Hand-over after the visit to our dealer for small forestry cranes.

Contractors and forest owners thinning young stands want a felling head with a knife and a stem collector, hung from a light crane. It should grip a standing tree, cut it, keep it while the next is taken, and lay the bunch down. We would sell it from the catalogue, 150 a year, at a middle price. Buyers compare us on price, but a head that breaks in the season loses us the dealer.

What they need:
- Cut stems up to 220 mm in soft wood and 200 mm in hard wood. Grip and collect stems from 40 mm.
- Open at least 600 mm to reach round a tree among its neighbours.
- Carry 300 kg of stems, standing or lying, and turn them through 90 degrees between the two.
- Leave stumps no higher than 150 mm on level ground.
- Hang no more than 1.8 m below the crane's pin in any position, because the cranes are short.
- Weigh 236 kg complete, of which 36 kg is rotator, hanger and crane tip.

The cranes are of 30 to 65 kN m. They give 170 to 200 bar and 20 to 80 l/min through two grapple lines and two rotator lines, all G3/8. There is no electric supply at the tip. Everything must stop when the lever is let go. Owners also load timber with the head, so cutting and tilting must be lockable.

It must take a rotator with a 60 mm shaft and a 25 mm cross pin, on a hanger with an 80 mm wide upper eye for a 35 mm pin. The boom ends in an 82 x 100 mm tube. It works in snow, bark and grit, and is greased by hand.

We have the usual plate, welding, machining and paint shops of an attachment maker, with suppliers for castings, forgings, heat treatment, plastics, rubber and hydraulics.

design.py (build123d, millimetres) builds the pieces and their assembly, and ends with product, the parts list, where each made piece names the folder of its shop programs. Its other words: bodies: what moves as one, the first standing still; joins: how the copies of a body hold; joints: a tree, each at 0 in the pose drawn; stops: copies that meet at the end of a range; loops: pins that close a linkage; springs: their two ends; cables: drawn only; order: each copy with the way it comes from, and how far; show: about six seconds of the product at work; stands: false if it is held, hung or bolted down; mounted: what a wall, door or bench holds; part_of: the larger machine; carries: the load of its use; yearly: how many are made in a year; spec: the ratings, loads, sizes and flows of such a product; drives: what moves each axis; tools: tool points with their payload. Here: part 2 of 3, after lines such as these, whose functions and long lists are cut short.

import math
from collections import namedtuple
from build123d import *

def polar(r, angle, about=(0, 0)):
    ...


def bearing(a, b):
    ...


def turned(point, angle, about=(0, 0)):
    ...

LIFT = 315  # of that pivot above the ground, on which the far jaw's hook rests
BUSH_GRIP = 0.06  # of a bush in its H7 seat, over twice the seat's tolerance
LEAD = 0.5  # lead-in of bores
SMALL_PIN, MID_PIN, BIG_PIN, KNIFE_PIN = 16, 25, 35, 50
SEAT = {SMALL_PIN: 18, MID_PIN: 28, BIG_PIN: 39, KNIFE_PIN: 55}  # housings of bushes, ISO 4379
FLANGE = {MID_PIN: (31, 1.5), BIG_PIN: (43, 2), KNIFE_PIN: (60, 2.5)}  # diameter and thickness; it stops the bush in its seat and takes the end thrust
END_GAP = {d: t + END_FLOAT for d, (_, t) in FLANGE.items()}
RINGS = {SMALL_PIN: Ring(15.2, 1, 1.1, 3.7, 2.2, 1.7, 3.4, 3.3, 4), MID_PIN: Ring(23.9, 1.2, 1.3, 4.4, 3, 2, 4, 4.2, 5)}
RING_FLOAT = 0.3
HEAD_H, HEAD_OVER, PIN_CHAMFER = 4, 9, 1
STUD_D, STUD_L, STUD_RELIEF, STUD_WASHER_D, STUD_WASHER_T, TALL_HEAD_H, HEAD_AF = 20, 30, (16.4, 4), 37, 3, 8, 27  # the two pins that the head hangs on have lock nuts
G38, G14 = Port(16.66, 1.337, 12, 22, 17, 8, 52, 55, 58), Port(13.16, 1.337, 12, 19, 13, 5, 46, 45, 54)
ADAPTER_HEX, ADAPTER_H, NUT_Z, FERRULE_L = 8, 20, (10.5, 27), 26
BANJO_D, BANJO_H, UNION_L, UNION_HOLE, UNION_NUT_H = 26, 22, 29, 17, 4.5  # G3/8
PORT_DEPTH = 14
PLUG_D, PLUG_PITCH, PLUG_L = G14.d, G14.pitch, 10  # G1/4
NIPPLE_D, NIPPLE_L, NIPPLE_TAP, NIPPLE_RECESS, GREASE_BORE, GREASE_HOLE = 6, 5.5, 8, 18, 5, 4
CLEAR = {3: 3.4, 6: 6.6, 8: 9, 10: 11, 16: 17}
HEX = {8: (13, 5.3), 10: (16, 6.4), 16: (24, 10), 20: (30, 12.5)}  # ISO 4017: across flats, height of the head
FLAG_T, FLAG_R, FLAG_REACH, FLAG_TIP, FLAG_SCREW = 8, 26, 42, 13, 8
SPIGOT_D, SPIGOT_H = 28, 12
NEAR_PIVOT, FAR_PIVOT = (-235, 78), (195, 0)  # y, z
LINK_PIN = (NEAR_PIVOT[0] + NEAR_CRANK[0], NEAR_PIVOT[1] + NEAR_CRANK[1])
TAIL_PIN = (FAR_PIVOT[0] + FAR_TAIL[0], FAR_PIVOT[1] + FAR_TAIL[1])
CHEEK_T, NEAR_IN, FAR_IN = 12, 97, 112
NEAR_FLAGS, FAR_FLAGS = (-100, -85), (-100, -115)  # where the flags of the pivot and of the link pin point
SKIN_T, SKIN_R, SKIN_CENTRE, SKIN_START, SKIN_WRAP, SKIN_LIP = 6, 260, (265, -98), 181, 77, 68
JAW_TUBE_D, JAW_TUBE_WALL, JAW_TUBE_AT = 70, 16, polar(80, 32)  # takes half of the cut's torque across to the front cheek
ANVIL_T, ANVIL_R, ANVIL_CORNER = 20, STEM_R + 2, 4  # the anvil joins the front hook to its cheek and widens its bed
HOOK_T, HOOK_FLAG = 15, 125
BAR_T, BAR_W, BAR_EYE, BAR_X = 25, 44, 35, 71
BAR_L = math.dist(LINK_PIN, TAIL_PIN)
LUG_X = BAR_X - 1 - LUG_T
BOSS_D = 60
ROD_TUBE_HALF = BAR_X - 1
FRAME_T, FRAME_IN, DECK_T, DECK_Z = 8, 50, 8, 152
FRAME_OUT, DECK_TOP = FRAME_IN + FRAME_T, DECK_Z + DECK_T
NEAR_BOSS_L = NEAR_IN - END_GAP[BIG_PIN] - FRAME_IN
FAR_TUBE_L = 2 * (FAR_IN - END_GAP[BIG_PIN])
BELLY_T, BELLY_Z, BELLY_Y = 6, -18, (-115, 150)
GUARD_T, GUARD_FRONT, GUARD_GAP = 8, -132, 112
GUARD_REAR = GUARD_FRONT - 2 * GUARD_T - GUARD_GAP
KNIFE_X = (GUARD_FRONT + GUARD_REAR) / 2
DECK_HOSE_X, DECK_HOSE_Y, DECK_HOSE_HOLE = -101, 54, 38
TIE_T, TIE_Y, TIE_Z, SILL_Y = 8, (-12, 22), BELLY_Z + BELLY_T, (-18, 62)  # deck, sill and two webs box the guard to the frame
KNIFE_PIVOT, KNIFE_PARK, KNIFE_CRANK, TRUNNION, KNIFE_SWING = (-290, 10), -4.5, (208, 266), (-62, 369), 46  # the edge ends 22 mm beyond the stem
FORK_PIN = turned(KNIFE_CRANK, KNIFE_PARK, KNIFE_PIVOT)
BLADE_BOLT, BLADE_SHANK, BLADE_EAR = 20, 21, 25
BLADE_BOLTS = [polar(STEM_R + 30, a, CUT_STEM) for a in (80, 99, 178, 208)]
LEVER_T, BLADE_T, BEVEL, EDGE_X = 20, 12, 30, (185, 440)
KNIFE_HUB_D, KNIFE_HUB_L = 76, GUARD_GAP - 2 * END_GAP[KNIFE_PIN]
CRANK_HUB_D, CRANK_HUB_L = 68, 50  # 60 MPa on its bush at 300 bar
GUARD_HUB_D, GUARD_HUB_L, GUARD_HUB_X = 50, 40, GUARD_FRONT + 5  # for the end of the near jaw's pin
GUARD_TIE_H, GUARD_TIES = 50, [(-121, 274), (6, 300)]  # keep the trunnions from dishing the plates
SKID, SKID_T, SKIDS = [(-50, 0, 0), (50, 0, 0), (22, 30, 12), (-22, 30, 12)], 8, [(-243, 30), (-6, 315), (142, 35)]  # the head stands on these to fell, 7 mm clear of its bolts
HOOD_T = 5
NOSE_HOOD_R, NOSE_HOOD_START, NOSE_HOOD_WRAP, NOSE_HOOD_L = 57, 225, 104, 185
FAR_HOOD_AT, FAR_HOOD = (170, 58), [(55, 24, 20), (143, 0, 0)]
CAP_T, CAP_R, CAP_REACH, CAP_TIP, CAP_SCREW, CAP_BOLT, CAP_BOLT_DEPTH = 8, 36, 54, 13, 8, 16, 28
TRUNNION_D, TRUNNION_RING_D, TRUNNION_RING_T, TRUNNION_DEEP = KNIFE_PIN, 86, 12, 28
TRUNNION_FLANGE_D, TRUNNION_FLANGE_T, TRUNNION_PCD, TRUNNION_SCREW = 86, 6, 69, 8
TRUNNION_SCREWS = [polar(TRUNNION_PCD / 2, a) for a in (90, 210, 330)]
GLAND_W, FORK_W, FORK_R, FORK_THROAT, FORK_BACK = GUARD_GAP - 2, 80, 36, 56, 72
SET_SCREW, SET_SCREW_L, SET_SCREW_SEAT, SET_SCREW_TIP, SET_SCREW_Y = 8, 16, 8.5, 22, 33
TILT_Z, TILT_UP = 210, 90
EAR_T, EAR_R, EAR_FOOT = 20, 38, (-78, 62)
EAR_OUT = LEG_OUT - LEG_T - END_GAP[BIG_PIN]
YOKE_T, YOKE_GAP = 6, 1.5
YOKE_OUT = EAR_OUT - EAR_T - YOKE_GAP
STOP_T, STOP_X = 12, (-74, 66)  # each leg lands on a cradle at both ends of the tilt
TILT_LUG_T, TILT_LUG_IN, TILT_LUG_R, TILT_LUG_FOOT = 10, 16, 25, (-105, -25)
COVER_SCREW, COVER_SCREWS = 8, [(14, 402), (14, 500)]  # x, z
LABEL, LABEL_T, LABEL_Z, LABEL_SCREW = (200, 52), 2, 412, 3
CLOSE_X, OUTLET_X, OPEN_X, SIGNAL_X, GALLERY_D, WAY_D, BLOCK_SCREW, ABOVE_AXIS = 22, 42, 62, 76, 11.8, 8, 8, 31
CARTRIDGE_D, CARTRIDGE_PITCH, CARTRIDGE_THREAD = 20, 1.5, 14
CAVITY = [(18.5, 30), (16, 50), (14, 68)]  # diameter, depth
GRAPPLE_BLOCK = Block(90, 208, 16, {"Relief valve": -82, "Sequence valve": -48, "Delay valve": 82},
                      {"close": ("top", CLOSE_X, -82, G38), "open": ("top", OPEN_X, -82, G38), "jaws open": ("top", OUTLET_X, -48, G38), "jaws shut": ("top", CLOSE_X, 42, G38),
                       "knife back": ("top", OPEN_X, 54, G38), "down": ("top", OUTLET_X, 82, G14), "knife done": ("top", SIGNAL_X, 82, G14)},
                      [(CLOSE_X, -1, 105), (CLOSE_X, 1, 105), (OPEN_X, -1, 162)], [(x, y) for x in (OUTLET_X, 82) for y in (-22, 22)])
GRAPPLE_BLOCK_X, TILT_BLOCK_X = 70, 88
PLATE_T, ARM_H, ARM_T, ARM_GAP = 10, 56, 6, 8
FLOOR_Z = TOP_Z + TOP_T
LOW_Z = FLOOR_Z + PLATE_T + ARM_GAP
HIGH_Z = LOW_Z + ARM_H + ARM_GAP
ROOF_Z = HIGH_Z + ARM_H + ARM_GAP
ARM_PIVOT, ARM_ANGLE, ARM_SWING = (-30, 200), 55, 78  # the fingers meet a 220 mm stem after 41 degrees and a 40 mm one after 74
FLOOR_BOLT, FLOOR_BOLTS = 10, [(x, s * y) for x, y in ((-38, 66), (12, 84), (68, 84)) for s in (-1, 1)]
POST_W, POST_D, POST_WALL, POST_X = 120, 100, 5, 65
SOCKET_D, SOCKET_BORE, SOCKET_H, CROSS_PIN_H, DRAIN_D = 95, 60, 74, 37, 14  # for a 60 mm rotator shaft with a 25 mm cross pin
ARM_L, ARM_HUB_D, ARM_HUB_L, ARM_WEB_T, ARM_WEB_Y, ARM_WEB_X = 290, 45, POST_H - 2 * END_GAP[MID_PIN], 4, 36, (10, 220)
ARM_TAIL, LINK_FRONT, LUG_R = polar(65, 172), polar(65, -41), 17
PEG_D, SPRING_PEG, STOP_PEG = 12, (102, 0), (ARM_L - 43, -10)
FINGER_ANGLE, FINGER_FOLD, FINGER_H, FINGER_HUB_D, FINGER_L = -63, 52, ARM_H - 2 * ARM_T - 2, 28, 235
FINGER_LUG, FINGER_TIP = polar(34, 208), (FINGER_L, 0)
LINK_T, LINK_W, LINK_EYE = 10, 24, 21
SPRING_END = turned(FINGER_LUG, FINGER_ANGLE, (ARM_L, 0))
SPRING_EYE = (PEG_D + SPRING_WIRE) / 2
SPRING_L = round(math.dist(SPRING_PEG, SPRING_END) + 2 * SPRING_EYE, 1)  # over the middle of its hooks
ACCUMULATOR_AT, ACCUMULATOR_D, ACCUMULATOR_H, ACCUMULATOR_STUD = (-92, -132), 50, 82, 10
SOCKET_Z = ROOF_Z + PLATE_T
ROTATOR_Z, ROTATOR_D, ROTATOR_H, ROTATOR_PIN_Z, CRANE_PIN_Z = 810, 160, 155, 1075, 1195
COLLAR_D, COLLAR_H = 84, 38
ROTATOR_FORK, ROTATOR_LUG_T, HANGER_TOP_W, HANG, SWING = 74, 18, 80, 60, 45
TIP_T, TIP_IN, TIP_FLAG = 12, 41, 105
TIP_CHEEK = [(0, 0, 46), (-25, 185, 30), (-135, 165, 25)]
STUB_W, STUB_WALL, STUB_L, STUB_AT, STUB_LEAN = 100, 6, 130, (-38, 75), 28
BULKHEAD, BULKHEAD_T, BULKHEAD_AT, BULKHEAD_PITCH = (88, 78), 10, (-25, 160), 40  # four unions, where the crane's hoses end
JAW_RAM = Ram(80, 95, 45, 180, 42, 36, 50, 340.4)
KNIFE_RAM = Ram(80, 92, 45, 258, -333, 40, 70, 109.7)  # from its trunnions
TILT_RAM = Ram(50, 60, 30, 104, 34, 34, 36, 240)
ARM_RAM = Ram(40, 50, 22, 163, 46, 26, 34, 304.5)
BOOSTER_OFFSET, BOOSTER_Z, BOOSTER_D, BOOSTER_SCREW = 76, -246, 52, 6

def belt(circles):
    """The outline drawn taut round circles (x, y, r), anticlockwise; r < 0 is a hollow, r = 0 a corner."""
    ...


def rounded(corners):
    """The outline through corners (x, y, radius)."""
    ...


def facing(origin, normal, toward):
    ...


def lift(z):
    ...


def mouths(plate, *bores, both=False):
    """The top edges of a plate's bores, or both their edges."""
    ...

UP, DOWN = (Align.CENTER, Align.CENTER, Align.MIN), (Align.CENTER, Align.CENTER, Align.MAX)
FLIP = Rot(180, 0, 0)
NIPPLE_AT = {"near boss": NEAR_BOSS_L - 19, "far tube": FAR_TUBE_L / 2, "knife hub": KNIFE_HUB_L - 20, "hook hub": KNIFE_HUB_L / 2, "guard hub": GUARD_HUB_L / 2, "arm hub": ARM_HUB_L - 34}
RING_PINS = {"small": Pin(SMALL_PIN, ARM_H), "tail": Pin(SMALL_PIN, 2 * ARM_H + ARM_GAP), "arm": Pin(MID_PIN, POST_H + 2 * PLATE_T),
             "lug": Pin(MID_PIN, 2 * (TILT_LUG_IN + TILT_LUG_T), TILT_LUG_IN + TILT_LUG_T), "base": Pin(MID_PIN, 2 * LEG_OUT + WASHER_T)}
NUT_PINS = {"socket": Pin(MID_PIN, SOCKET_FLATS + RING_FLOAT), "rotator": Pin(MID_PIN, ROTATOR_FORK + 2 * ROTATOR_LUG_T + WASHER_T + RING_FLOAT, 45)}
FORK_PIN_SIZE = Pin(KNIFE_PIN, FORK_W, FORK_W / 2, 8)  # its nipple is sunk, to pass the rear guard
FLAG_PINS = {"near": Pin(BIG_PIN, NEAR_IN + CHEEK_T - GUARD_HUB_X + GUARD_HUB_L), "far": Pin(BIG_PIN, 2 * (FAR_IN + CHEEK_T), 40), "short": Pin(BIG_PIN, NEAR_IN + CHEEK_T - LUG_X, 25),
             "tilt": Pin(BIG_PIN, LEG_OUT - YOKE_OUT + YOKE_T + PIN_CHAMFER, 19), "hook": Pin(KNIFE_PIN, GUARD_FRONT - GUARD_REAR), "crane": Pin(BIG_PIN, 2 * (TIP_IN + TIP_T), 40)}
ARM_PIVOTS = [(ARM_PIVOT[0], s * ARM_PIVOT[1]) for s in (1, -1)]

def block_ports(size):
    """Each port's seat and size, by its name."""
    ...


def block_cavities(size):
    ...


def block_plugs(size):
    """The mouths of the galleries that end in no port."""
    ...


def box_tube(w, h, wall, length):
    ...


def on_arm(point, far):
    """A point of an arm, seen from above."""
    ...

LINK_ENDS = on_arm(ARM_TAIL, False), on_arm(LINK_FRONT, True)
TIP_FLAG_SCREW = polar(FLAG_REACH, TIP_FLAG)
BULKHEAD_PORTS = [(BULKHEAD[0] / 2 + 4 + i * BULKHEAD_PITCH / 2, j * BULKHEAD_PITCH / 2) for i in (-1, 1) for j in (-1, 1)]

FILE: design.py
def make_tip_cheek():
    with BuildPart() as cheek:
        extrude(belt(TIP_CHEEK), TIP_T)
        Hole(BIG_PIN / 2)
        with Locations(TIP_FLAG_SCREW):
            Hole(FLAG_SCREW / 2)
        chamfer(mouths(cheek, BIG_PIN), LEAD)
    return cheek.part


def make_boom_stub():
    return box_tube(2 * TIP_IN, STUB_W, STUB_WALL, STUB_L)


def make_bulkhead():
    with BuildPart() as plate:
        extrude(rounded([(0, -BULKHEAD[1] / 2, 0), (BULKHEAD[0], -BULKHEAD[1] / 2, 15), (BULKHEAD[0], BULKHEAD[1] / 2, 15), (0, BULKHEAD[1] / 2, 0)]), BULKHEAD_T)
        with Locations(*BULKHEAD_PORTS):
            Hole(UNION_HOLE / 2)
    return plate.part


# ======== Bought: cylinders. z runs from the base pin to the rod's pin, and the pins lie along y
def port_mouths(ports):
    with BuildPart(mode=Mode.PRIVATE) as mouths:
        for seat, port in ports:
            with Locations(seat):
                Cylinder(port.d / 2, PORT_DEPTH, align=DOWN)
    return mouths.part


def ram_tube(ram, base):
    """Base, honed tube and gland."""
    gland = ram.floor + ram.piston + ram.stroke
    end = gland + ram.gland
    with BuildPart(mode=Mode.PRIVATE) as tube:
        with BuildSketch(Plane.XZ):
            r = ram.tube / 2
            Polygon((0, ram.floor - base), (r - 3, ram.floor - base), (r, ram.floor - base + 3), (r, end - 12), (r - 1, end - 11), (r, end - 10), (r, end - 2), (r - 2, end), (0, end), align=None)
        revolve(axis=Axis.Z)
    return tube.part


def ram_bore(ram):
    with BuildPart(mode=Mode.PRIVATE) as bore:
        with Locations((0, 0, ram.floor)):
            Cylinder(ram.bore / 2, ram.piston + ram.stroke, align=UP)
            Cylinder(ram.rod / 2 + 0.05, ram.piston + ram.stroke + ram.gland + 1, align=UP)
    return bore.part


def ram_rod(ram, neck):
    """Piston and rod, up to the neck behind the rod's pin at z = 0."""
    with BuildPart(mode=Mode.PRIVATE) as rod:
        with Locations((0, 0, ram.floor - ram.closed)):
            Cylinder(ram.bore / 2 - 0.05, ram.piston, align=UP)
            Cylinder(ram.rod / 2, ram.closed - ram.floor - neck, align=UP)
    return rod.part


ALONG_Y = (90, 0, 0)
JAW_PORT_X, JAW_PORT_Y, JAW_EYE_D, LOCK_VALVE = -36, FRAME_IN - 2, 56, (64, 96, 70)
JAW_PORTS = {**{name: (facing((JAW_PORT_X, -JAW_PORT_Y, y - NEAR_PIVOT[0]), (0, -1, 0), (1, 0, 0)), G38) for name, y in (("open", -42), ("shut", DECK_HOSE_Y))},
             "knife": (facing((0, 24, -38), (0, 0, -1), (0.55, -0.83, 0)), G38)}
TILT_VALVE = (26, 82, 50)
TILT_RAM_PORTS = {name: (facing((28, s * TILT_VALVE[1] / 2, 56), (0, s, 0), (lean, 0, 1)), G14) for name, s, lean in (("down", -1, -1), ("up", 1, 0))}  # the "down" elbow leans 45 degrees back, the way its hose swings with the tilt
ARM_VALVE = (26, 30, 136)
ARM_RAM_PORTS = {name: (facing((0, 45, z), (0, 1, 0), way), G14) for name, z, way in (("open", 52, (1, 0, -0.3)), ("accumulator", 86, (-1, 0, -0.5)), ("shut", 120, (0, 0, 1)))}
GLAND_L, KNIFE_VALVE = 100, (20, 72, 46)
KNIFE_PORTS = {"back": (facing((70, 18, -2), (1, 0, 0), (0, 1, 0.1)), G38), "done": (facing((98, -18, -2), (1, 0, 0), (0, 1, 0.1)), G14)}
GLAND_NIPPLES = [facing((-GLAND_L / 2, s * (GLAND_W - TRUNNION_DEEP) / 2, 0), (-1, 0, 0), (0, 0, 1)) for s in (-1, 1)]
FORK_SET_SCREW = facing((-FORK_R, SET_SCREW_Y, 0), (-1, 0, 0), (0, 0, 1))
BOOSTER_PAD, BOOSTER_HEAD = BOOSTER_OFFSET - 22, (44, 48, 48)
BOOSTER_SCREWS = [facing((-BOOSTER_PAD, y, BOOSTER_Z + z), (-1, 0, 0), (0, 0, 1)) for y in (-16, 16) for z in (-15, 15)]
BOOSTER_PORT = (facing((-BOOSTER_OFFSET - 6, 0, -8), (-0.36, 0, 1), (1, 0, 0.36)), G38)


def port_pads(ports, depth):
    with BuildPart(mode=Mode.PRIVATE) as pads:
        for seat, port in ports:
            with Locations(seat):
                Cylinder(port.af / 2 + 2, depth, align=DOWN)
    return pads.part


def valve_heads(seats, cock=None):
    """The heads of the cartridges in a cylinder's own block, and its shut-off cock with its lever."""
    with BuildPart(mode=Mode.PRIVATE) as heads:
        for seat in seats + ([cock] if cock else []):
            with BuildSketch(Plane(seat)):
                RegularPolygon(9.5, 6, major_radius=False)
            extrude(amount=7)
            with Locations(seat):
                Cylinder(6, 15, align=UP)
        if cock:
            with Locations(cock * Pos(-6, 0, 11)):
                Box(30, 8, 5, align=(Align.MIN, Align.CENTER, Align.MIN))
    return heads.part


def make_jaw_barrel():
    with BuildPart() as barrel:
        add(ram_tube(JAW_RAM, 22))
        Cylinder(JAW_EYE_D / 2, 2 * FRAME_IN - 2, rotation=ALONG_Y)
        with Locations((0, 0, -38)):  # the block round the eye, with lock, relief and sequence valves and the knife's cock
            Box(*LOCK_VALVE, align=UP)
        *valves, cock = [facing((LOCK_VALVE[0] / 2, y, z), (1, 0, 0), (0, -1, 0)) for y, z in ((-26, 2), (26, 2), (-26, -24), (26, -24))]
        add(valve_heads(valves, cock))
        with Locations((-17, -45, 30), (-44, -22, 30)):  # the pipes from the ports to the block
            Cylinder(5, 250, align=UP)
        add(port_pads([JAW_PORTS["shut"], JAW_PORTS["open"]], 24))
        add(port_mouths(JAW_PORTS.values()), mode=Mode.SUBTRACT)
        add(ram_bore(JAW_RAM), mode=Mode.SUBTRACT)
        Cylinder(BIG_PIN / 2 + 0.02, 2 * FRAME_IN, rotation=ALONG_Y, mode=Mode.SUBTRACT)
    return barrel.part


def eye_rod(ram, eye, width, pin):
    with BuildPart() as rod:
        add(ram_rod(ram, pin / 2 + 1))
        Cylinder(eye / 2, width, rotation=ALONG_Y)
        Cylinder(pin / 2 + 0.02, width + ram.rod, rotation=ALONG_Y, mode=Mode.SUBTRACT)
    return rod.part


def make_jaw_rod():
    return eye_rod(JAW_RAM, JAW_EYE_D, 2 * ROD_TUBE_HALF, BIG_PIN)


def make_knife_barrel():
    with BuildPart() as barrel:
        add(ram_tube(KNIFE_RAM, 18))
        with BuildSketch(Plane.XY.offset(-KNIFE_RAM.gland / 2)):  # the gland carries the bushed sockets of the trunnions
            RectangleRounded(GLAND_L, GLAND_W, 8)
        extrude(amount=KNIFE_RAM.gland)
        with Locations((GLAND_L / 2, 0, -9)):  # the block of the fast-stroke valve
            Box(*KNIFE_VALVE, align=(Align.MIN, Align.CENTER, Align.CENTER))
        add(valve_heads([facing((60, 18, -32), (0, 0, -1), (0, 1, 0))]))
        add(port_pads([KNIFE_PORTS["done"]], 30))  # the valve that the piston opens in its last 3 mm
        with Locations((0, 0, BOOSTER_Z)):
            Box(BOOSTER_PAD, *BOOSTER_HEAD[1:], align=(Align.MAX, Align.CENTER, Align.CENTER))
        with Locations((-44, 22, KNIFE_RAM.floor - 10), (44, -22, KNIFE_RAM.floor - 10)):  # the pipes that join base, booster and gland
            Cylinder(5, -KNIFE_RAM.floor - 10, align=UP)
        for seat in GLAND_NIPPLES:
            with Locations(seat):
                Hole(NIPPLE_D / 2, NIPPLE_TAP)
                Hole(GREASE_HOLE / 2, GLAND_L / 2)
        with Locations(*[facing((0, s * GLAND_W / 2, 0), (0, s, 0), (1, 0, 0)) for s in (-1, 1)]):
            Hole(TRUNNION_D / 2 + 0.02, TRUNNION_DEEP + 2)
        with Locations(*BOOSTER_SCREWS):
            Hole(BOOSTER_SCREW / 2, 13)
        add(port_mouths(KNIFE_PORTS.values()), mode=Mode.SUBTRACT)
        add(ram_bore(KNIFE_RAM), mode=Mode.SUBTRACT)
    return barrel.part


def make_knife_rod():
    with BuildPart() as rod:
        add(ram_rod(KNIFE_RAM, FORK_THROAT))
        Cylinder(FORK_R, FORK_W, rotation=ALONG_Y)
        Box(2 * FORK_R, FORK_W, FORK_BACK, align=DOWN)
        with Locations((0, 0, -FORK_THROAT)):
            Box(3 * FORK_R, CRANK_HUB_L + 2, 3 * FORK_R, align=UP, mode=Mode.SUBTRACT)
        Cylinder(KNIFE_PIN / 2 + 0.02, 2 * FORK_W, rotation=ALONG_Y, mode=Mode.SUBTRACT)
        with Locations(FORK_SET_SCREW):
            Hole(SET_SCREW / 2, FORK_R)
    return rod.part


def make_tilt_barrel():
    with BuildPart() as barrel:
        add(ram_tube(TILT_RAM, 16))
        Cylinder(25, 2 * (YOKE_OUT - YOKE_T - 1), rotation=ALONG_Y)
        with Locations((15, 0, 40)):  # the block of the counterbalance valve and the tilt's cock
            Box(*TILT_VALVE, align=(Align.MIN, Align.CENTER, Align.MIN))
        valve, cock = [facing((41, y, 76), (1, 0, 0), (0, 0, 1)) for y in (-14, 14)]
        add(valve_heads([valve], cock))
        with Locations((33, 0, 85)):  # the pipe to the gland
            Cylinder(5, 105, align=UP)
        add(port_mouths(TILT_RAM_PORTS.values()), mode=Mode.SUBTRACT)
        add(ram_bore(TILT_RAM), mode=Mode.SUBTRACT)
        Cylinder(MID_PIN / 2 + 0.02, 2 * YOKE_OUT, rotation=ALONG_Y, mode=Mode.SUBTRACT)
    return barrel.part


def make_tilt_rod():
    return eye_rod(TILT_RAM, 46, 2 * TILT_LUG_IN - 1, MID_PIN)


def make_collector_barrel():
    with BuildPart() as barrel:
        add(ram_tube(ARM_RAM, 12))
        Cylinder(15, FINGER_H + 1, rotation=ALONG_Y)
        Box(24, 30, ARM_RAM.floor, align=UP)
        with Locations((0, 45, 38)):  # the block of the pilot check, relief and bleed valves
            Box(*ARM_VALVE, align=(Align.CENTER, Align.MAX, Align.MIN))
        add(valve_heads([facing((-ARM_VALVE[0] / 2, 34, z), (-1, 0, 0), (0, 0, 1)) for z in (69, 103, 152)]))
        add(port_mouths(ARM_RAM_PORTS.values()), mode=Mode.SUBTRACT)
        add(ram_bore(ARM_RAM), mode=Mode.SUBTRACT)
        Cylinder(SMALL_PIN / 2 + 0.02, ARM_H, rotation=ALONG_Y, mode=Mode.SUBTRACT)
    return barrel.part


def make_collector_rod():
    return eye_rod(ARM_RAM, 30, FINGER_H + 1, SMALL_PIN)


# ======== Bought: booster, valves and fittings
def make_booster():
    with BuildPart() as booster:  # in the knife cylinder's coordinates; its head seals on the barrel's pad with O-rings
        with Locations((-BOOSTER_OFFSET, 0, BOOSTER_Z)):
            Box(*BOOSTER_HEAD)
        chamfer(booster.edges().filter_by(Axis.Y).group_by(Axis.X)[0], 3)
        with BuildSketch(Plane.XZ.moved(Pos(-BOOSTER_OFFSET, 0, 0))):
            r = BOOSTER_D / 2
            Polygon((0, BOOSTER_Z), (15, BOOSTER_Z), (15, -161), (r - 2, -161), (r, -159), (r, -73), (r - 2, -71), (8, -71), (8, -22), (0, -22), align=None)
        revolve(axis=Axis((-BOOSTER_OFFSET, 0, 0), (0, 0, 1)))
        add(port_pads([BOOSTER_PORT], 24))
        for seat in BOOSTER_SCREWS:
            with Locations(seat):
                Cylinder(CLEAR[BOOSTER_SCREW] / 2, BOOSTER_HEAD[0], align=UP, mode=Mode.SUBTRACT)
        add(port_mouths([BOOSTER_PORT]), mode=Mode.SUBTRACT)
    return booster.part


ACCUMULATOR_PORT = (facing((0, ACCUMULATOR_D / 2, ACCUMULATOR_H - 15), (0, 1, 0), (-1, 0, 0)), G14)


def make_accumulator():
    with BuildPart() as pot:
        Cylinder(ACCUMULATOR_D / 2, ACCUMULATOR_H, align=UP)
        fillet(pot.edges().filter_by(GeomType.CIRCLE), 3)
        Cylinder(ACCUMULATOR_STUD / 2, PLATE_T, align=DOWN)
        add(port_pads([ACCUMULATOR_PORT], 8))
        add(port_mouths([ACCUMULATOR_PORT]), mode=Mode.SUBTRACT)
    return pot.part


def cartridge(cap):
    """A three-way screw-in valve, with an O-ring at its neck and two sealing lands."""
    outlet, nose = CAVITY[1][0] / 2 - 0.03, CAVITY[2][0] / 2 - 0.03
    with BuildPart() as valve:
        with BuildSketch(Plane.XZ):
            Polygon((0, cap), (7, cap), (9, cap - 2), (9, 0), (CARTRIDGE_D / 2 + 1.3, 0), (CARTRIDGE_D / 2, -2.2), (CARTRIDGE_D / 2, -12), (6, -13), (6, -30), (outlet, -31), (outlet, -36), (5.5, -37), (5.5, -50), (nose, -51), (nose, -56), (4, -56), (4, -44), (0, -44), align=None)
        revolve(axis=Axis.Z)
        with BuildSketch():
            RegularPolygon(12, 6, major_radius=False)
        extrude(amount=9)
    return valve.part


def make_sequence_valve():
    return cartridge(24)


def make_collector_valve():
    return cartridge(22)


def make_relief_valve():
    return cartridge(26)


def make_delay_valve():
    return cartridge(28)


def hexagon(af, start, end):
    with BuildPart(mode=Mode.PRIVATE) as nut:
        with BuildSketch(Plane.XY.offset(start)):
            RegularPolygon(af / 2, 6, major_radius=False)
        extrude(amount=end - start)
    return nut.part


def adapter(port, stud):
    """A stud with a face seal, a hexagon, and a thread with a 60 degree seat for the swivel nut."""
    with BuildPart() as body:
        Cylinder(port.d / 2, stud, align=DOWN)
        Cylinder(port.d / 2, ADAPTER_H, align=UP)
        add(hexagon(port.af, 0, ADAPTER_HEX))
        Hole(port.bore / 2)
    return body.part


def make_large_adapter():
    return adapter(G38, G38.stud)


def make_small_adapter():
    return adapter(G14, G14.stud)


def make_bulkhead_union():
    return adapter(G38, UNION_L)


def make_union_nut():
    with BuildPart() as nut:
        add(hexagon(G38.af, 0, UNION_NUT_H))
        Hole(G38.d / 2)
    return nut.part


def hose_end(port, kind):
    """Swivel nut, tail and crimped ferrule, as they stand on an adapter; an elbow points along x."""
    with BuildPart() as end:
        with BuildLine(Plane.XZ) as way:
            if kind == "elbow":
                FilletPolyline((0, ADAPTER_H), (0, port.rise), (port.reach, port.rise), radius=port.rise - NUT_Z[1] - 2)
            else:
                Line((0, ADAPTER_H), (0, port.length))
        with BuildSketch(Plane.XY.offset(ADAPTER_H)):
            Circle(port.bore / 2 + 2)
        sweep(path=way.line)
        add(hexagon(port.af, *NUT_Z))
        with Locations(hose_mouth(port, kind)):
            Cylinder(port.hose / 2 + 2, FERRULE_L, align=DOWN)
        Cylinder(port.d / 2, ADAPTER_H, align=UP, mode=Mode.SUBTRACT)
        with BuildSketch(Plane.XY.offset(ADAPTER_H)):
            Circle(port.bore / 2)
        sweep(path=way.line, mode=Mode.SUBTRACT)
    return end.part


def hose_mouth(port, kind):
    return lift(port.length) if kind == "hose end" else facing((port.reach, 0, port.rise if kind == "elbow" else BANJO_H / 2), (1, 0, 0), (0, 1, 0))


def make_large_elbow():
    return hose_end(G38, "elbow")


def make_small_elbow():
    return hose_end(G14, "elbow")


def make_large_hose_end():
    return hose_end(G38, "hose end")


def make_small_hose_end():
    return hose_end(G14, "hose end")


def make_large_banjo():
    with BuildPart() as banjo:  # its height takes in its two bonded seals
        Cylinder(BANJO_D / 2, BANJO_H, align=UP)
        with Locations(hose_mouth(G38, "banjo")):
            Cylinder(G38.bore / 2 + 2, G38.reach, align=DOWN)
            Cylinder(G38.hose / 2 + 2, FERRULE_L, align=DOWN)
            Cylinder(G38.bore / 2, G38.reach, align=DOWN, mode=Mode.SUBTRACT)
        Hole(UNION_HOLE / 2)
        with Locations((0, 0, BANJO_H / 2)):
            Cylinder(BANJO_D / 2 - 2.5, 10, mode=Mode.SUBTRACT)
    return banjo.part


def make_banjo_bolt():
    with BuildPart() as bolt:
        add(hexagon(G38.af, 0, ADAPTER_HEX))
        Cylinder(G38.d / 2, BANJO_H + G38.stud, align=DOWN)
        with Locations((0, 0, -5)):
            Cylinder(5, BANJO_H + G38.stud, align=DOWN, mode=Mode.SUBTRACT)
        with Locations((0, 0, -BANJO_H / 2)):
            Cylinder(3.5, BANJO_D, rotation=(0, 90, 0), mode=Mode.SUBTRACT)
    return bolt.part


def make_screw_plug():
    with BuildPart() as plug:
        Cylinder(PLUG_D / 2, PLUG_L, align=DOWN)
        with BuildSketch():
            RegularPolygon(3.5, 6, major_radius=False)
        extrude(amount=-5, mode=Mode.SUBTRACT)
    return plug.part


def make_grease_nipple():
    with BuildPart() as nipple:
        Cylinder(NIPPLE_D / 2, NIPPLE_L, align=DOWN)
        chamfer(nipple.edges().group_by(Axis.Z)[0], 0.6)
        with BuildSketch():
            RegularPolygon(3.5, 6, major_radius=False, rotation=30)
        extrude(amount=3)
        with BuildSketch(Plane.XZ):
            Polygon((0, 3), (3, 3), (2.45, 4.4), (2.45, 5.8), (3.25, 6.8), (3.25, 7.9), (1.6, 10.5), (0, 10.5), align=None)
        revolve(axis=Axis.Z)
        with Locations((0, 0, 10.5)):
            Cylinder(1, 1, mode=Mode.SUBTRACT)
            with Locations((0, 0, -0.9)):
                Sphere(0.9)  # the ball that closes it
        with Locations((0, 0, -NIPPLE_L)):
            Cylinder(1.25, NIPPLE_L + 3, align=UP, mode=Mode.SUBTRACT)
    return nipple.part


# ======== Bought: rotator and hanger
ROTOR_R, ROTOR_Z, JOURNAL_R, ROTATOR_PAD_Y = 58, (45, 115), 35, -ROTATOR_D / 2 - 6
ROTATOR_PORTS = [(facing((x, ROTATOR_PAD_Y, z), (0, -1, 0), way), G38) for x, z, way in ((20, 136, (1, 0, -0.6)), (20, 102, (1, 0, -0.4)), (-20, 136, (-0.7, 0, -0.8)), (-20, 102, (0.7, 0, -0.8)))]
COLLAR_Z = SOCKET_Z + SOCKET_H + 1 - ROTATOR_Z
SHAFT_PORTS = [(facing((*polar(COLLAR_D / 2 + 1, a), COLLAR_Z + COLLAR_H / 2), (*polar(1, a), 0), (0, 0, -1)), G38) for a in (-22, 22)]


def make_rotator_housing():
    r, pin = ROTATOR_D / 2, ROTATOR_PIN_Z - ROTATOR_Z
    with BuildPart() as housing:
        with BuildSketch(Plane.XZ):  # bearing cover, vane ring and top
            Polygon((0, 0), (r - 22, 0), (r - 16, 22), (r, 26), (r, 44), (r - 3, 46), (r - 3, 112), (r, 114), (r, ROTATOR_H - 8), (r - 8, ROTATOR_H), (0, ROTATOR_H), align=None)
        revolve(axis=Axis.Z)
        with Locations((0, 0, 25)), PolarLocations(r - 8, 10):  # the heads of its tie bolts
            Cylinder(6.5, 9, align=DOWN)
        with Locations((0, ROTATOR_PAD_Y, 68)):
            Box(76, 24, ROTATOR_H - 68, align=(Align.CENTER, Align.MIN, Align.MIN))
        with BuildSketch(Plane.XY.offset(ROTATOR_H - 2)):  # the guard over the hose ends
            with Locations((0, -115)):
                RectangleRounded(110, 120, 25)
        extrude(amount=10)
        for y in (ROTATOR_FORK / 2 + ROTATOR_LUG_T, -ROTATOR_FORK / 2):
            extrude(Plane.XZ.offset(-y) * belt([(-48, ROTATOR_H - 1, 0), (48, ROTATOR_H - 1, 0), (0, pin, 38)]), ROTATOR_LUG_T, dir=(0, -1, 0))
        with Locations((0, 0, pin)):
            Cylinder(MID_PIN / 2 + 0.02, ROTATOR_D, rotation=ALONG_Y, mode=Mode.SUBTRACT)
        Cylinder(JOURNAL_R + 0.05, ROTOR_Z[0], align=UP, mode=Mode.SUBTRACT)
        with Locations((0, 0, ROTOR_Z[0] - 0.05)):
            Cylinder(ROTOR_R + 0.1, ROTOR_Z[1] - ROTOR_Z[0] + 0.1, align=UP, mode=Mode.SUBTRACT)
        add(port_mouths(ROTATOR_PORTS), mode=Mode.SUBTRACT)
    return housing.part


def make_rotator_shaft():
    end, r = SOCKET_Z + 3 - ROTATOR_Z, SOCKET_BORE / 2 - 0.1
    with BuildPart() as shaft:
        with BuildSketch(Plane.XZ):
            Polygon((0, end), (r - 2, end), (r, end + 2), (r, COLLAR_Z), (COLLAR_D / 2, COLLAR_Z), (COLLAR_D / 2, COLLAR_Z + COLLAR_H), (JOURNAL_R, COLLAR_Z + COLLAR_H), (JOURNAL_R, ROTOR_Z[0]),
                    (ROTOR_R, ROTOR_Z[0]), (ROTOR_R, ROTOR_Z[1]), (0, ROTOR_Z[1]), align=None)
        revolve(axis=Axis.Z)
        add(port_pads(SHAFT_PORTS, 8))
        add(port_mouths(SHAFT_PORTS), mode=Mode.SUBTRACT)
        with Locations((0, 0, SOCKET_Z + CROSS_PIN_H - ROTATOR_Z)):
            Cylinder(MID_PIN / 2 + 0.02, SOCKET_D, rotation=ALONG_Y, mode=Mode.SUBTRACT)
    return shaft.part


HANGER_W, BRAKE_HUB_D, BRAKE_R, BRAKE_PEG_D, BRAKE_PEGS = 56, 38, 37, 12, [(-49.8, -60), (49.8, -60)]


def make_hanger():
    drop = CRANE_PIN_Z - ROTATOR_PIN_Z
    with BuildPart() as hanger:  # two eyes, crossed
        Cylinder(34, HANGER_TOP_W, rotation=(0, 90, 0))
        with BuildSketch():
            RectangleRounded(50, HANGER_W, 10)
        extrude(amount=-drop)
        with Locations((0, 0, -drop)):
            Cylinder(BRAKE_R, HANGER_W, rotation=ALONG_Y)
            Cylinder(BRAKE_HUB_D / 2 + 0.05, ROTATOR_FORK, rotation=ALONG_Y, mode=Mode.SUBTRACT)
        Cylinder(BIG_PIN / 2 + 0.02, HANGER_TOP_W, rotation=(0, 90, 0), mode=Mode.SUBTRACT)
    return hanger.part


def make_hanger_brake():
    wide = ROTATOR_FORK - 1
    with BuildPart() as brake:  # two sprung friction plates on the lower eye; their pegs straddle the rotator's lugs
        extrude(belt([(0, 0, BRAKE_R), *[(*p, 9) for p in BRAKE_PEGS]]), wide / 2, both=True)
        Box(4 * BRAKE_R, 4 * BRAKE_R, HANGER_W, mode=Mode.SUBTRACT)
        Cylinder(BRAKE_HUB_D / 2, wide)
        with Locations(*BRAKE_PEGS):
            Cylinder(BRAKE_PEG_D / 2, ROTATOR_FORK + 2 * ROTATOR_LUG_T)
        Hole(MID_PIN / 2 + 0.02)
    return brake.part


# ======== Bought: bushes, rings and screws
def bush(d, length, flanged):
    t = FLANGE[d][1] if flanged else 0
    with BuildPart() as ring:  # it hangs from the seat's face at z = 0, with its grease hole toward x; the small ones run dry
        Cylinder((SEAT[d] + BUSH_GRIP) / 2, length - t, align=DOWN)
        if flanged:
            Cylinder(FLANGE[d][0] / 2, t, align=UP)
        chamfer(ring.edges().group_by(Axis.Z)[0] + ring.edges().group_by(Axis.Z)[-1], 0.4)
        Hole(d / 2)
        if d > SMALL_PIN:
            with Locations(facing((0, 0, -length / 2), (1, 0, 0), (0, 0, 1))):
                Cylinder(GREASE_HOLE / 2, d, align=UP, mode=Mode.SUBTRACT)
    return ring.part


def washer(bore, d, t):
    with BuildPart() as ring:
        Cylinder(d / 2, t, align=UP)
        Hole(bore / 2)
    return ring.part


def circlip(d):
    size = RINGS[d]
    inner, across = size.groove / 2, size.gap / 2 + size.wide / 2
    down = math.sqrt((inner + size.lug - size.hole) ** 2 - across**2)
    with BuildPart() as ring:
        with BuildSketch() as flat:
            with Locations((0, 0.2 * size.back)):
                Circle(inner + 0.8 * size.back)
            with Locations((-across, -0.6 * inner), (across, -0.6 * inner)):
                Rectangle(size.wide, inner + size.lug, align=(Align.CENTER, Align.MAX))
            Circle(inner + size.lug, mode=Mode.INTERSECT)
            Circle(inner, mode=Mode.SUBTRACT)
            Rectangle(size.gap, inner + 2 * size.lug, align=(Align.CENTER, Align.MAX), mode=Mode.SUBTRACT)
            fillet(flat.vertices(), 0.15 * size.back)
            with Locations((-across, -down), (across, -down)):
                Circle(size.hole / 2, mode=Mode.SUBTRACT)
        extrude(amount=size.t)
    return ring.part


def hex_bolt(d, length):
    with BuildPart() as bolt:
        with BuildSketch():
            RegularPolygon(HEX[d][0] / 2, 6, major_radius=False)
        extrude(amount=HEX[d][1])
        Cylinder(d / 2, length, align=DOWN)
        chamfer(bolt.edges().group_by(Axis.Z)[0], 0.6)
    return bolt.part


BLADE_BOLT_L, BLADE_THREAD_L, BLADE_NUT_H = 55, 26, 20  # DIN 610, ISO 7042


def make_blade_bolt():
    with BuildPart() as bolt:
        add(hex_bolt(BLADE_BOLT, BLADE_BOLT_L))
        Cylinder(BLADE_SHANK / 2, BLADE_BOLT_L - BLADE_THREAD_L - 3, align=DOWN)
    return bolt.part


def make_grommet():
    with BuildPart() as grommet:  # z = 0 is the deck's underside
        with BuildSketch(Plane.XZ):
            r = DECK_HOSE_HOLE / 2
            Polygon((r - 4, -3), (r + 2, -3), (r + 3, 0), (r, 0), (r, DECK_T), (r + 4, DECK_T), (r + 3, DECK_T + 3), (r - 4, DECK_T + 3), align=None)
        revolve(axis=Axis.Z)
    return grommet.part


def socket_screw(d, length, head, high, key):
    with BuildPart() as screw:
        Cylinder(head / 2, high, align=UP)
        fillet(screw.edges().group_by(Axis.Z)[-1], 0.8 if high == d else 0.75 * high)
        Cylinder(d / 2, length, align=DOWN)
        chamfer(screw.edges().group_by(Axis.Z)[0], 0.6)
        with BuildSketch(Plane.XY.offset(high)):
            RegularPolygon(key / 2, 6, major_radius=False)
        extrude(amount=-0.55 * high, mode=Mode.SUBTRACT)
    return screw.part


def make_set_screw():
    with BuildPart() as screw:
        Cylinder(SET_SCREW / 2, SET_SCREW_L, align=DOWN)
        chamfer(screw.edges().group_by(Axis.Z)[0], 1.2)
        with BuildSketch():
            RegularPolygon(2, 6, major_radius=False)
        extrude(amount=-5, mode=Mode.SUBTRACT)
    return screw.part


def make_blade_nut():
    with BuildPart() as nut:
        add(hexagon(HEX[BLADE_BOLT][0], 0, 15))
        with Locations((0, 0, 15)):
            Cone(14, 12.5, BLADE_NUT_H - 15, align=UP)
        Hole(BLADE_BOLT / 2)
    return nut.part


def make_lock_nut():
    with BuildPart() as nut:
        add(hexagon(HEX[STUD_D][0], 0, 18))
        with Locations((0, 0, 18)):
            Cone(14.1, 12, 6, align=UP)
        Hole(STUD_D / 2)
    return nut.part


BUSHES = {"Small bush": (SMALL_PIN, 20, False), "Arm bush": (MID_PIN, 30, True), "Eye bush": (BIG_PIN, BAR_T, False), "Short bush": (BIG_PIN, 20, True),
          "Jaw bush": (BIG_PIN, 40, True), "Knife bush": (KNIFE_PIN, 40, True), "Crank bush": (KNIFE_PIN, CRANK_HUB_L, False)}
BOLTS = {"Bolt M8x12": (COVER_SCREW, 12), "Bolt M8x16": (FLAG_SCREW, 16), "Floor bolt": (FLOOR_BOLT, 20), "Cap bolt": (CAP_BOLT, 30)}
SCREWS = {"Deck screw": ("ISO4762", BLOCK_SCREW, 55, 13, 8, 6), "Block screw": ("ISO4762", BLOCK_SCREW, 100, 13, 8, 6), "Booster screw": ("ISO4762", BOOSTER_SCREW, 55, 10, 6, 5), "Label screw": ("ISO7380", LABEL_SCREW, 5, 5.7, 1.65, 2)}


# ======== Where each copy stands, and the link that carries it
COPIES, PLACE, BODIES = {}, {}, {"crane": []}
X, Y, Z = (1, 0, 0), (0, 1, 0), (0, 0, 1)
BACK, NEAR, BELOW = (-1, 0, 0), (0, -1, 0), (0, 0, -1)

def put(piece, body, *places):
    names = []
    for place in places:
        COPIES.setdefault(piece, []).append(place)
        names.append(f"{piece}-{len(COPIES[piece])}")
        PLACE[names[-1]] = place
    BODIES.setdefault(body, []).extend(names)
    return names


def at(x, y, z):
    return [x, y, z + LIFT]


def across(x, point=(0, 0), turn=0):
    """A plate across the stem: its sketch in y and z, its thickness toward +x."""
    return facing(at(x, *point), X, Y) * Rot(0, 0, turn)


def beside(y, point=(0, 0), turn=0):
    """A plate along the stem: its sketch in x and z, its thickness toward -y."""
    return facing(at(point[0], y, point[1]), NEAR, X) * Rot(0, 0, turn)


def level(z, point=(0, 0), turn=0):
    return Pos(*at(*point, z)) * Rot(0, 0, turn)


def strip_across(x, point, heading):
    """A bent strip that starts at a point in y and z and curls anticlockwise."""
    return facing(at(x, *point), (0, *polar(1, heading + 90)), (0, *polar(1, heading)))


def axis_of(place):
    return [round(v, 5) for v in place.z_axis.direction]


def fit(names, way=None, travel=60):
    """Steps of the order; a copy comes along its own axis unless a way is given."""
    return [{"put": [n], "from": way or axis_of(PLACE[n]), "travel": travel} for n in names]


def fit_by(names, *path):
    return [{"put": [n], "path": path} for n in names]


def group(name, steps):
    return [{"group": name, "steps": steps}]


def nipple_on(hub, body, key, d):
    return put("Grease nipple", body, PLACE[hub] * facing((d / 2, 0, NIPPLE_AT[key]), X, Z))


def bushes_in(hub, body, piece, length, ends=(1, 0)):
    return put(piece, body, *[PLACE[hub] * (lift(length) if top else FLIP) for top in ends])


SIZE_NAME = {SMALL_PIN: "Small", MID_PIN: "Large"}
WELDS, PRESSED, SNAPPED = [], [], []


def weld(names, *others):
    WELDS.extend([a, b, "weld"] for a in names for group_ in others for b in group_)


def press(bushes, hub, *path):
    PRESSED.extend([b, hub, "press"] for b in bushes)
    return fit_by(bushes, *path) if path else fit(bushes)


def ring_pinned(piece, key, body, seat, pin_path=None, ring_path=None):
    """A headed pin that floats, free to turn like a clevis pin, with its nipple and the circlip that is captive in its groove; gives their steps."""
    size = RING_PINS[key]
    pin = put(piece, body, seat)
    ring = put(f"{SIZE_NAME[size.d]} circlip", body, seat * lift(-size.grip - RING_FLOAT - 0.05) * FLIP)
    steps = (fit_by(pin, *pin_path) if pin_path else fit(pin, travel=size.grip + 60)) + (fit_by(ring, *ring_path) if ring_path else fit(ring, travel=10))
    return steps + (fit(put("Grease nipple", body, seat * lift(HEAD_H)), travel=20) if size.grease else [])


def nut_pinned(piece, key, body, seat):
    """A headed pin with its washer, lock nut and nipple; gives their steps."""
    size = NUT_PINS[key]
    shoulder = seat * lift(-size.grip) * FLIP
    steps = fit(put(piece, body, seat), travel=size.grip + 60) + fit(put("Stud washer", body, shoulder) + put("Lock nut", body, shoulder * lift(STUD_WASHER_T)))
    return steps + (fit(put("Grease nipple", body, seat * lift(TALL_HEAD_H)), travel=20) if size.grease else [])


def flag_pinned(piece, key, body, seat, flag="Jaw flag"):
    """A pin with its welded flag, the flag's bolt and a nipple; gives their steps."""
    size = FLAG_PINS[key]
    pin, flag = put(piece, body, seat), put(flag, body, seat)
    weld(pin, flag)
    steps = group(pin[0], fit(pin) + fit(flag)) + [{"put": ["@" + pin[0]], "from": axis_of(seat), "travel": size.grip + 40}]
    steps += fit(put("Bolt M8x16", body, seat * Pos(FLAG_REACH, 0, FLAG_T)))
    return steps + (fit(put("Grease nipple", body, seat * lift(SPIGOT_H))) if size.grease else [])


MOUTH, PORT_NAME = {}, {G38: "Large", G14: "Small"}


def hose_ends(body, frame, ports, kind, prefix, paths=None, union=False):
    """In the named ports of a unit, first the adapters and then the hose ends that swivel on them, or banjos and their bolts; gives their steps."""
    first, then = [], []
    for name, (seat, port) in ports.items():
        seat = frame * seat
        end = put(f"{PORT_NAME[port]} {kind}", body, seat)
        if kind == "banjo":
            first += end
            then += put("Banjo bolt", body, seat * lift(BANJO_H))
        else:
            first += put("Bulkhead union" if union else f"{PORT_NAME[port]} adapter", body, seat)
            then += end
        MOUTH[f"{prefix} {name}"] = (body, seat * hose_mouth(port, kind), port)
    return fit_by(first, *paths[0]) + fit_by(then, *paths[-1]) if paths else fit(first + then, travel=40)


def ram_frames(base, pin, toward):
    """Places of a barrel and its rod between two pins."""
    way = (Vector(pin) - Vector(base)).normalized()
    side = Vector(toward) - way * way.dot(Vector(toward))
    return facing(base, way, side), facing(pin, way, side)


def pick(ports, *names):
    return {n: ports[n] for n in names}


# ---- Grapple frame and knife guard (MAG welds throughout)
TILT_PIN = (0, TILT_Z)
rear_plate = put("Rear plate", "frame", across(-FRAME_OUT))
front_plate = put("Front plate", "frame", across(FRAME_IN))
belly = put("Belly", "frame", level(BELLY_Z, (-FRAME_IN, BELLY_Y[0])))
near_bosses = put("Near boss", "frame", across(FRAME_IN, NEAR_PIVOT, 160), across(-FRAME_IN, NEAR_PIVOT, 160) * FLIP)
far_tube = put("Far tube", "frame", across(-FAR_TUBE_L / 2, FAR_PIVOT, -20))
deck = put("Deck", "frame", level(DECK_Z))
sill = put("Sill", "frame", level(BELLY_Z, (GUARD_FRONT, SILL_Y[0])))
ties = put("Tie", "frame", *[beside(y + TIE_T, (GUARD_FRONT, TIE_Z)) for y in TIE_Y])
ears = put("Tilt ear", "frame", beside(EAR_T - EAR_OUT, TILT_PIN), beside(EAR_OUT, TILT_PIN))
tilt_stops = put("Tilt stop", "frame", beside(-EAR_OUT, TILT_PIN), beside(EAR_OUT + STOP_T, TILT_PIN))
tilt_lugs = put("Tilt lug", "frame", beside(-TILT_LUG_IN, TILT_PIN), beside(TILT_LUG_IN + TILT_LUG_T, TILT_PIN))
front_guard = put("Front guard", "frame", across(GUARD_FRONT - GUARD_T))
rear_guard = put("Rear guard", "frame", across(GUARD_REAR))
guard_hub = put("Guard hub", "frame", across(GUARD_HUB_X, NEAR_PIVOT, -60) * FLIP)
nose_start = polar(NOSE_HOOD_R + HOOD_T, NOSE_HOOD_START, KNIFE_PIVOT)
hoods = put("Nose hood", "frame", facing(at(KNIFE_X, *nose_start), (0, *polar(-1, NOSE_HOOD_START)), (0, *polar(1, NOSE_HOOD_START - 90)))) + put("Far hood", "frame", strip_across(KNIFE_X, FAR_HOOD_AT, 90))
guard_ties = put("Guard tie", "frame", *[beside(y + GUARD_T, (GUARD_REAR + GUARD_T, z)) for y, z in GUARD_TIES])
skids = put("Skid", "frame", *[beside(y + SKID_T / 2, (GUARD_REAR, z), 90) for y, z in SKIDS])
trunnion_seats = [across(GUARD_FRONT, TRUNNION), across(GUARD_REAR, TRUNNION) * Rot(0, 180, 0)]
rings = put("Trunnion ring", "frame", *trunnion_seats)
weld(belly + far_tube + deck, rear_plate, front_plate)
weld(near_bosses[:1], front_plate)  # on the outer face only, clear of the cylinder's eye
weld(near_bosses[1:], rear_plate)
weld(ties, rear_plate, deck, sill, front_guard)
weld(sill, rear_plate, front_guard)
weld(ears + tilt_stops + tilt_lugs + front_guard, deck)
for ear, stop in zip(ears, tilt_stops):
    weld([stop], [ear])
weld(hoods + guard_ties, front_guard, rear_guard)
weld(rings[:1] + guard_hub, front_guard)
weld(rings[1:] + skids, rear_guard)
ORDER = (fit(rear_plate, Z) + fit(belly, X) + fit(front_plate, X) + fit(near_bosses) + fit(far_tube, X, 240) + fit(deck, Z) + fit(ties + sill, BACK, 100) + fit(tilt_lugs + ears + tilt_stops, Z)
         + fit(front_guard + guard_hub + hoods + guard_ties + rear_guard + skids, BACK, 130) + fit(rings))
for boss, s in zip(near_bosses, (-1, 1)):  # a draw bolt pulls both bushes in until they are flush and on their flange; the grease enters between them
    ORDER += press(bushes_in(boss, "frame", "Eye bush", NEAR_BOSS_L, [0]), boss, [s * 40, 0, 0], [0, -80, 0])
    ORDER += press(bushes_in(boss, "frame", "Short bush", NEAR_BOSS_L, [1]), boss, [-s * 24, 0, 0], [0, -160, 0]) + fit(nipple_on(boss, "frame", "near boss", BOSS_D))
ORDER += press(bushes_in(far_tube[0], "frame", "Jaw bush", FAR_TUBE_L, [0]), far_tube[0], [-200, 0, 0])  # through the guard's bores
ORDER += press(bushes_in(far_tube[0], "frame", "Jaw bush", FAR_TUBE_L, [1]), far_tube[0]) + fit(nipple_on(far_tube[0], "frame", "far tube", BOSS_D))
ORDER += press(bushes_in(guard_hub[0], "frame", "Jaw bush", GUARD_HUB_L, [1]), guard_hub[0]) + fit(nipple_on(guard_hub[0], "frame", "guard hub", GUARD_HUB_D))
for ear, outer in zip(ears, (1, 0)):
    ORDER += press(bushes_in(ear, "frame", "Short bush", EAR_T, [outer]), ear)

grommets = put("Grommet", "frame", *[level(DECK_Z, (DECK_HOSE_X, s * DECK_HOSE_Y)) for s in (-1, 1)])
SNAPPED += [[grommet, deck[0], "snap"] for grommet in grommets]
ORDER += fit(grommets)

# ---- Knife
lever = put("Knife lever", "knife", across(KNIFE_X - LEVER_T / 2, KNIFE_PIVOT, KNIFE_PARK))
knife_hub = put("Knife hub", "knife", across(KNIFE_X - KNIFE_HUB_L / 2, KNIFE_PIVOT, -80))
blade = put("Blade", "knife", across(KNIFE_X + LEVER_T / 2, KNIFE_PIVOT, KNIFE_PARK))
crank_hub = put("Crank hub", "knife", across(KNIFE_X - CRANK_HUB_L / 2, FORK_PIN))
weld(lever, knife_hub, crank_hub)
ORDER += group("knife", fit(lever) + fit(knife_hub + crank_hub, travel=120) + press(bushes_in(knife_hub[0], "knife", "Knife bush", KNIFE_HUB_L), knife_hub[0])
               + press(bushes_in(crank_hub[0], "knife", "Crank bush", CRANK_HUB_L, [1]), crank_hub[0]) + fit(nipple_on(knife_hub[0], "knife", "knife hub", KNIFE_HUB_D)) + fit(blade)
               + fit(put("Blade bolt", "knife", *[PLACE[blade[0]] * Pos(*p, BLADE_T) for p in BLADE_BOLTS]), travel=80) + fit(put("Blade nut", "knife", *[PLACE[lever[0]] * Pos(*p) * FLIP for p in BLADE_BOLTS])))
ORDER += [{"put": ["@knife"], "path": [[0, 12, 0], [0, 0, -320]]}]
ORDER += fit(put("Knife pin", "frame", across(GUARD_REAR, KNIFE_PIVOT) * FLIP), travel=150)
for seat in (across(GUARD_FRONT, KNIFE_PIVOT), across(GUARD_REAR, KNIFE_PIVOT) * FLIP):
    ORDER += fit(put("Pin cap", "frame", seat)) + fit(put("Cap bolt", "frame", seat * lift(CAP_T))) + fit(put("Bolt M8x16", "frame", *[seat * Pos(0, y, CAP_T) for y in (-CAP_REACH, CAP_REACH)]))
knife_barrel, knife_rod = ram_frames(at(KNIFE_X, *TRUNNION), at(KNIFE_X, *FORK_PIN), Y)
ORDER += [{"put": put("Knife barrel", "knife barrel", knife_barrel) + put("Knife rod", "knife rod", knife_rod), "from": axis_of(knife_barrel * FLIP), "travel": 260}]
ORDER += fit(put("Grease nipple", "knife barrel", *[knife_barrel * seat for seat in GLAND_NIPPLES]), travel=20)
for seat in trunnion_seats:
    seat *= lift(TRUNNION_RING_T)
    ORDER += fit(put("Trunnion pin", "frame", seat)) + fit(put("Bolt M8x16", "frame", *[seat * Pos(*p, TRUNNION_FLANGE_T) for p in TRUNNION_SCREWS]))
fork_seat = across(KNIFE_X - FORK_W / 2, FORK_PIN, 180) * FLIP
ORDER += fit(put("Fork pin", "knife rod", fork_seat) + put("Grease nipple", "knife rod", fork_seat * lift(HEAD_H - FORK_PIN_SIZE.sunk)), travel=120)
ORDER += fit(put("Set screw", "knife rod", knife_rod * FORK_SET_SCREW * lift(SET_SCREW_TIP + SET_SCREW_L - FORK_R)), travel=160)
ORDER += fit(put("Booster", "knife barrel", knife_barrel), NEAR) + fit(put("Booster screw", "knife barrel", *[knife_barrel * s * lift(BOOSTER_HEAD[0]) for s in BOOSTER_SCREWS]), travel=80)
ORDER += hose_ends("knife barrel", knife_barrel, KNIFE_PORTS, "elbow", "knife") + hose_ends("knife barrel", knife_barrel, {"in": BOOSTER_PORT}, "hose end", "booster")

# ---- Jaws
jaw_barrel, jaw_rod = ram_frames(at(0, *NEAR_PIVOT), at(0, *TAIL_PIN), Z)
ORDER += [{"put": put("Jaw barrel", "jaw barrel", jaw_barrel) + put("Jaw rod", "jaw rod", jaw_rod), "from": axis_of(jaw_barrel), "travel": 540}]
for name, s in (("open", -1), ("shut", 1)):
    ORDER += hose_ends("jaw barrel", jaw_barrel, pick(JAW_PORTS, name), "elbow", "jaw", [[[-out, 0, 0], [0, s * 50, 0], [0, 0, -220]] for out in (24, 12)])
ORDER += hose_ends("jaw barrel", jaw_barrel, pick(JAW_PORTS, "knife"), "elbow", "jaw")
near_cheeks = put("Near rear cheek", "near jaw", across(-NEAR_IN - CHEEK_T, NEAR_PIVOT)) + put("Near front cheek", "near jaw", across(NEAR_IN, NEAR_PIVOT))
skin = put("Jaw skin", "near jaw", strip_across(0, polar(SKIN_R + SKIN_T, SKIN_START, turned(SKIN_CENTRE, 0, NEAR_PIVOT)), SKIN_START + 90))
link_lug = put("Link lug", "near jaw", across(LUG_X, NEAR_PIVOT))
weld(skin, near_cheeks, link_lug)
ORDER += group("near jaw", fit(near_cheeks[:1] + skin + link_lug + near_cheeks[1:], X)) + [{"put": ["@near jaw"], "from": BELOW, "travel": 220}]
ORDER += flag_pinned("Near jaw pin", "near", "near jaw", across(NEAR_IN + CHEEK_T, NEAR_PIVOT, NEAR_FLAGS[0]))
far_cheeks = put("Far rear cheek", "far jaw", across(-FAR_IN - CHEEK_T, FAR_PIVOT)) + put("Far front cheek", "far jaw", across(FAR_IN, FAR_PIVOT))
jaw_tube = put("Jaw tube", "far jaw", across(-FAR_IN, turned(JAW_TUBE_AT, 0, FAR_PIVOT)))
tail_bosses = put("Rear tail boss", "far jaw", across(-FAR_IN, TAIL_PIN)) + put("Front tail boss", "far jaw", across(NEAR_IN, TAIL_PIN))
far_anvil = put("Far anvil", "far jaw", across(-FAR_IN - CHEEK_T - ANVIL_T, FAR_PIVOT))
hook_hub = put("Hook hub", "far jaw", across(KNIFE_X - KNIFE_HUB_L / 2, FAR_PIVOT, -20))
hooks = put("Hook", "far jaw", PLACE[far_anvil[0]] * lift(-HOOK_T), across(2 * KNIFE_X + FAR_IN + CHEEK_T + ANVIL_T, FAR_PIVOT))
weld(jaw_tube, far_cheeks)
weld(tail_bosses[:1] + far_anvil, far_cheeks[:1])
weld(tail_bosses[1:], far_cheeks[1:])
weld(hooks[:1], far_anvil)
weld(hooks, hook_hub)
hook_bushes = put("Crank bush", "far jaw", *[PLACE[hook_hub[0]] * lift(deep) * FLIP for deep in (KNIFE_HUB_L - CRANK_HUB_L, 0)])
ORDER += group("far jaw", fit(far_cheeks[:1] + jaw_tube + far_cheeks[1:] + tail_bosses[:1], X) + fit(tail_bosses[1:] + far_anvil + hooks[:1] + hook_hub + hooks[1:], BACK, 40)
               + press(hook_bushes, hook_hub[0], [-130, 0, 0]) + fit(nipple_on(hook_hub[0], "far jaw", "hook hub", KNIFE_HUB_D)))
ORDER += [{"put": ["@far jaw"], "from": Y, "travel": 420}]
ORDER += flag_pinned("Far jaw pin", "far", "far jaw", across(FAR_IN + CHEEK_T, FAR_PIVOT, FAR_FLAGS[0]))
ORDER += flag_pinned("Hook pin", "hook", "frame", across(GUARD_REAR, FAR_PIVOT, HOOK_FLAG) * FLIP, "Black flag")
bar = put("Timing bar", "timing bar", across(BAR_X, LINK_PIN, bearing(LINK_PIN, TAIL_PIN)))
ORDER += group("timing bar", fit(bar) + press(put("Eye bush", "timing bar", *[PLACE[bar[0]] * Pos(x, 0, BAR_T) for x in (0, BAR_L)]), bar[0])) + [{"put": ["@timing bar"], "from": [0, 0.4, 1], "travel": 260}]
ORDER += flag_pinned("Short pin", "short", "near jaw", across(NEAR_IN + CHEEK_T, LINK_PIN, NEAR_FLAGS[1])) + flag_pinned("Far jaw pin", "far", "far jaw", across(FAR_IN + CHEEK_T, TAIL_PIN, FAR_FLAGS[1]))


# ---- Valve blocks
def block_on_bench(piece, body, frame, size):
    steps = fit(put(piece, body, frame)) + fit(put("Screw plug", body, *[frame * s for s in block_plugs(size)]))
    for valve, seat in block_cavities(size).items():
        steps += fit(put(valve, body, frame * seat), travel=80)
    return steps


def ports_on(size, *names, turn=0):
    return {n: (seat * Rot(0, 0, turn), port) for n, (seat, port) in pick(block_ports(size), *names).items()}


grapple_block = level(DECK_TOP + GRAPPLE_BLOCK.below, (GRAPPLE_BLOCK_X, 0))
ORDER += group("grapple block", block_on_bench("Grapple valve block", "frame", grapple_block, GRAPPLE_BLOCK)) + [{"put": ["@grapple block"], "from": X, "travel": 140}]
ORDER += fit(put("Deck screw", "frame", *[grapple_block * Pos(-x, y, ABOVE_AXIS) for x, y in GRAPPLE_BLOCK.screws]), travel=80)

# ---- Collector; the near arm is the far arm's weldment turned over
FINGER_Z = (ARM_H - FINGER_H) / 2
arm_frames = {"far": level(LOW_Z, ARM_PIVOTS[0], ARM_ANGLE), "near": level(HIGH_Z + ARM_H, ARM_PIVOTS[1], -ARM_ANGLE) * FLIP}
ARMS, FINGER_STOPS, SPRINGS = [], [], []


def small_pinned(body, point, z):
    return ring_pinned("Small pin", "small", body, level(z + ARM_H, point))


def small_hub(body, place):
    hub = put("Small hub", body, place)
    return hub, press(bushes_in(hub[0], body, "Small bush", FINGER_H), hub[0])


for side, frame in arm_frames.items():
    arm, finger, far = f"{side} arm", f"{side} finger", side == "far"
    hub = put("Arm hub", arm, frame * lift(END_GAP[MID_PIN] - ARM_GAP) * Rot(0, 0, 90))
    plates = put("Arm plate", arm, frame, frame * lift(ARM_H - ARM_T))
    cranks = put("Crank plate", arm, frame * lift(ARM_H + ARM_GAP), frame * lift(2 * ARM_H + ARM_GAP - ARM_T))
    web = put("Arm web", arm, frame * facing((ARM_WEB_X[0], ARM_WEB_Y + ARM_WEB_T, ARM_T), NEAR, X))
    pegs = put("Arm peg", arm, frame * Pos(*SPRING_PEG), frame * Pos(*STOP_PEG))
    weld(hub, plates, cranks)
    weld(web + pegs, plates)
    up = axis_of(frame)
    steps = fit(hub + plates[:1] + web + plates[1:] + cranks + pegs, up, 150) + press(bushes_in(hub[0], arm, "Arm bush", ARM_HUB_L), hub[0]) + fit(nipple_on(hub[0], arm, "arm hub", ARM_HUB_D))
    tip = frame * Pos(ARM_L, 0, FINGER_Z) * Rot(0, 0, FINGER_ANGLE)
    blades = put("Finger plate", finger, tip, tip * lift(FINGER_H - ARM_T))
    finger_hub, finger_bushes = small_hub(finger, tip)
    finger_pegs = put("Finger peg", finger, tip * Pos(*FINGER_LUG), tip * Pos(*FINGER_TIP))
    weld(finger_hub + finger_pegs, blades)
    steps += group(finger, fit(finger_hub + blades + finger_pegs, up) + finger_bushes) + [{"put": ["@" + finger], "from": [*polar(1, (ARM_ANGLE + 40) * (1 if far else -1)), 0], "travel": 120}]
    steps += small_pinned(arm, on_arm((ARM_L, 0), far), LOW_Z if far else HIGH_Z)
    spring_line = frame * Pos(*SPRING_PEG, ARM_H / 2) * Rot(0, 0, bearing(SPRING_PEG, SPRING_END)) * facing((-SPRING_EYE, 0, 0), X, Y)
    spring = put("Finger spring", arm, spring_line)
    steps += fit(spring, [*polar(1, (ARM_ANGLE + bearing(SPRING_PEG, SPRING_END) - 90) * (1 if far else -1)), 0], 90)
    SPRINGS.append({"copy": spring[0], "from": [arm, list(spring_line.position)], "to": [finger, list((spring_line * lift(SPRING_L)).position)]})
    FINGER_STOPS.append({"joint": finger, "at": 0, "between": [blades[0], pegs[1]]})
    ARMS += group(arm, steps)
link_frame = level(LOW_Z + FINGER_Z, LINK_ENDS[0], bearing(*LINK_ENDS))
link = put("Collector link", "link", link_frame * lift((FINGER_H - LINK_T) / 2))
link_hubs = [small_hub("link", level(LOW_Z + FINGER_Z, end)) for end in LINK_ENDS]
weld(link, link_hubs[0][0], link_hubs[1][0])
ARM_TAILS = on_arm(ARM_TAIL, True), on_arm(ARM_TAIL, False)
arm_barrel, arm_rod = ram_frames(*[at(*p, HIGH_Z + ARM_H / 2) for p in ARM_TAILS], X)
ARMS += group("link", fit(link + link_hubs[0][0] + link_hubs[1][0]) + link_hubs[0][1] + link_hubs[1][1])
ARMS += [{"put": ["@far arm"], "from": Z, "travel": 60}, {"put": ["@link"], "from": NEAR, "travel": 80}] + small_pinned("far arm", LINK_ENDS[1], LOW_Z)
ARMS += [{"put": ["@near arm"], "from": NEAR, "travel": 80}]
ARMS += [{"put": put("Collector barrel", "collector barrel", arm_barrel) + put("Collector rod", "collector rod", arm_rod), "from": BACK, "travel": 80}]
ARMS += small_pinned("far arm", ARM_TAILS[0], HIGH_Z) + ring_pinned("Tail pin", "tail", "near arm", level(HIGH_Z + ARM_H, ARM_TAILS[1]))

floor = put("Collector floor", "upright", level(FLOOR_Z))
post = put("Collector post", "upright", level(FLOOR_Z + PLATE_T, (POST_X, 0)))
roof = put("Collector roof", "upright", level(ROOF_Z))
